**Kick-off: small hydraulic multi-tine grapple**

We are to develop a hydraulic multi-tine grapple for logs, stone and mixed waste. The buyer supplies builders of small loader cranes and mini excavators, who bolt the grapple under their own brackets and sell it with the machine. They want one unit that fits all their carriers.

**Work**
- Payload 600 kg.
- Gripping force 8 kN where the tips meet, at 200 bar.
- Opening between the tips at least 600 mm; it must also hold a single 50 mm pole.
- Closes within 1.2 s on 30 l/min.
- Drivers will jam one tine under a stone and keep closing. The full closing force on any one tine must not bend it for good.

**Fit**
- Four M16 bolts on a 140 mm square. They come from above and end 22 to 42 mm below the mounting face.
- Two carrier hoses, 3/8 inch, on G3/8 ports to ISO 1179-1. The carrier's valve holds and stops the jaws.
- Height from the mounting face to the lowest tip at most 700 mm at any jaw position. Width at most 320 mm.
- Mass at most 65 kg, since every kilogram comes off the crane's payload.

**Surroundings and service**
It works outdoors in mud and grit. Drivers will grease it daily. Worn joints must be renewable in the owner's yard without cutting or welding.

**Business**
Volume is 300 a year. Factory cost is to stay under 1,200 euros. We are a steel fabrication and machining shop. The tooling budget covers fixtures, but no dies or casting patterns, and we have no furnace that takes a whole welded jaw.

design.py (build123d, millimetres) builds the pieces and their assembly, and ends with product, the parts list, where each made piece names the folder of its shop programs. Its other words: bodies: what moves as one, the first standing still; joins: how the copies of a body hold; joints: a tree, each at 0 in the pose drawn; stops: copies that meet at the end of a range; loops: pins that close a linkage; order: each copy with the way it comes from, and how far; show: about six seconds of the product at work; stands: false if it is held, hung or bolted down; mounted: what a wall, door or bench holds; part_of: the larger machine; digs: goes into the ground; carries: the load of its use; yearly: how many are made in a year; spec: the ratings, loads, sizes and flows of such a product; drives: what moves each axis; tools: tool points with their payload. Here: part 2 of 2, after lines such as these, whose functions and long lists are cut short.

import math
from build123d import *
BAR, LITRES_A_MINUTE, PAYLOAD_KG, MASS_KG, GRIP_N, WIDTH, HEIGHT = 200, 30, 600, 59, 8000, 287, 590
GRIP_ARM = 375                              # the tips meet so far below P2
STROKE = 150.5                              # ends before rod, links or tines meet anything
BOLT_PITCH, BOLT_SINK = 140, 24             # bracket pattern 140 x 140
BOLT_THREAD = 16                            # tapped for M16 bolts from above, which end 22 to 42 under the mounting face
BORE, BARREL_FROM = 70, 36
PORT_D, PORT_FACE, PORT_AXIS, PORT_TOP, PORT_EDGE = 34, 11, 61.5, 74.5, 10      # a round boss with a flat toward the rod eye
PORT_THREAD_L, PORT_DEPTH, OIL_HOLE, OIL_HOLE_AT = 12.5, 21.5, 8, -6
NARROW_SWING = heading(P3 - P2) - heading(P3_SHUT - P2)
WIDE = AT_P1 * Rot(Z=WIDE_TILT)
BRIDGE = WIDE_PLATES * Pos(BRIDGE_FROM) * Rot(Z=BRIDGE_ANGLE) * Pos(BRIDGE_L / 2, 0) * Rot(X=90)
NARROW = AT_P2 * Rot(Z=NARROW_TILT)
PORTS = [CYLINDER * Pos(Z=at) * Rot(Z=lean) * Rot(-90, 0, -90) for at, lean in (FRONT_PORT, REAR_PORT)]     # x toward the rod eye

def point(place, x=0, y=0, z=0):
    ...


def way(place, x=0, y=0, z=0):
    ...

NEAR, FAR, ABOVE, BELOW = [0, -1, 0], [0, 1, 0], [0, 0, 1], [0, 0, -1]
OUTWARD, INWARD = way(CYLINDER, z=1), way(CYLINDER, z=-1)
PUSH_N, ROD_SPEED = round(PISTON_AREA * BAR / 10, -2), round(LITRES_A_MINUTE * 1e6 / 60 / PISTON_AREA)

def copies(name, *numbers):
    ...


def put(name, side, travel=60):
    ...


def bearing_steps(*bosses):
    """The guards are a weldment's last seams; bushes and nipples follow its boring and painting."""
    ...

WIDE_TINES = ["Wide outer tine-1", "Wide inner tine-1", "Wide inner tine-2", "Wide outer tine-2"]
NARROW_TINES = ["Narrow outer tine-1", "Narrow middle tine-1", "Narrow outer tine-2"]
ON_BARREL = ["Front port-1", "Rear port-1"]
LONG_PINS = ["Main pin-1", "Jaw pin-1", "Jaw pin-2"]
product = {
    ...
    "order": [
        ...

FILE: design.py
        {"group": "gland", "steps": [
            {"put": ["Gland-1"]}, put("Rod guide ring-1", INWARD), put("Rod seal-2", OUTWARD), put("Rod seal-1", OUTWARD), put("Wiper-1", OUTWARD),
            put("Backup ring-1", INWARD), put("Gland O-ring-1", INWARD)]},
        {"group": "piston", "steps": [
            {"put": ["Piston-1"]}, put("Piston seal-1", OUTWARD), put("Piston guide ring-1", OUTWARD), put("Piston guide ring-2", INWARD)]},
        {"group": "rod", "steps": [
            {"put": ["Piston rod-1"]}, put("Rod eye-1", OUTWARD), *bearing_steps("Rod eye-1"),
            put("@gland", INWARD, 300), put("Piston O-ring-1", INWARD), put("@piston", INWARD, 80), put("Piston nut-1", INWARD)]},
        {"group": "cylinder", "steps": [
            {"put": ["Barrel-1"]}, *[put(name, way(port, z=1)) for name, port in zip(ON_BARREL, PORTS)],
            # The barrel is threaded and honed with its ports on, before the cap closes it.
            put("Base cap-1", INWARD), put("Base eye-1", INWARD), *bearing_steps("Base eye-1"), put("@rod", OUTWARD, 280)]},
        put("@cylinder", [1, 0, 0.08], 520),
        *[{"group": f"link {k}", "steps": [
            {"put": [f"Link plate-{k}"]}, put(f"Link boss-{k}", side), put(f"Lower link boss-{k}", side),
            *bearing_steps(f"Link boss-{k}", f"Lower link boss-{k}")]} for k, side in ((1, NEAR), (2, FAR))],
        {"group": "wide jaw", "steps": [
            {"put": ["Wide cross bar-1"]}, put("Wide inner tine-1", NEAR, 110), put("Wide inner tine-2", FAR, 110), put("Wide brace-2", way(WIDE, y=1), 90),
            put("Wide brace-1", NEAR), put("Wide brace-3", FAR), put("Link lug-1", way(WIDE, x=1)), put("Link lug-2", way(WIDE, x=1)),
            put("Wide outer tine-1", NEAR), put("Wide outer tine-2", FAR), put("Stop block-1", NEAR),
            *[put(name, way(BRIDGE, z=1)) for name in copies("Fork bridge", 1, 2)],
            *[step for k, outside, inside in ((1, NEAR, FAR), (2, FAR, NEAR)) for step in (
                put(f"@link {k}", way(WIDE, x=1), 90), put(f"Link pin-{k}", outside, 70), *bearing_steps(f"Link pin-{k}"),
                put(f"Pin keeper-{k}", way(WIDE, y=1)), *[put(screw, inside, 20) for screw in copies("Keeper screw", 2 * k - 1, 2 * k)])]]},
        {"group": "narrow jaw", "steps": [
            {"put": ["Narrow cross bar-1"]}, put("Narrow middle tine-1", NEAR, 130), put("Narrow outer tine-1", NEAR), put("Narrow outer tine-2", FAR),
            put("Narrow brace-1", way(NARROW, x=1)), put("Narrow brace-2", way(NARROW, x=1)), put("Stop block-2", NEAR), put("Stop block-3", NEAR)]},
        *[{"group": f"pin P{k}", "steps": [{"put": [name]}, put(f"Pin flag-{k}", NEAR)]} for k, name in enumerate(LONG_PINS, 1)],
        # Each long pin goes in behind a tapered thimble on its thread, which gathers the eyes and guards the bushes.
        put("@wide jaw", [-0.6, 0, -1], 280), put("@pin P1", NEAR, 300), put("Washer-1", FAR), put("Main nut-1", FAR),
        put("@narrow jaw", [1, 0, 0], 150),
        put("@pin P2", NEAR, 260), put("Slotted nut-1", FAR), put("@pin P3", NEAR, 260), put("Slotted nut-2", FAR),
    ],
    "show": [{"move": {"stroke": 78}, "seconds": 1.5}, {"move": {"stroke": STROKE}, "seconds": 1.5},
             {"move": {"stroke": STROKE}, "seconds": 0.7}, {"move": {"stroke": 0}, "seconds": 2.3}],
    "carries": [{"on": WIDE_TINES + NARROW_TINES, "newtons": round(PAYLOAD_KG * 9.81)}],
    "digs": WIDE_TINES + NARROW_TINES,
    "stands": False,
    "mounted": ["Top plate-1"],
    "part_of": "loader crane or mini excavator",
    "spec": {
        "size": [None, WIDTH, HEIGHT], "grams": MASS_KG * 1000,
        "mates": [["Top plate-1", f"holes {BOLT_PITCH}"], ["Top plate-1", f"M{BOLT_THREAD}"], *[[port, "G3/8"] for port in ON_BARREL]],
        "loads": [{"in": "Barrel-1", "bar": BAR}],
        "work": [{"drive": "stroke", "by": "fluid", "out": "narrow jaw", "travel": round(NARROW_SWING), "newtons": GRIP_N * GRIP_ARM, "rated": PUSH_N}],
        "flows": [{"of": "oil", "bar": BAR, "bore": OIL_HOLE - 1, "in": point(port, PORT_FACE - 3, 0, PORT_AXIS),
                   "out": point(port, OIL_HOLE_AT, 0, BORE / 2 - 3)} for port in PORTS],
    },
}
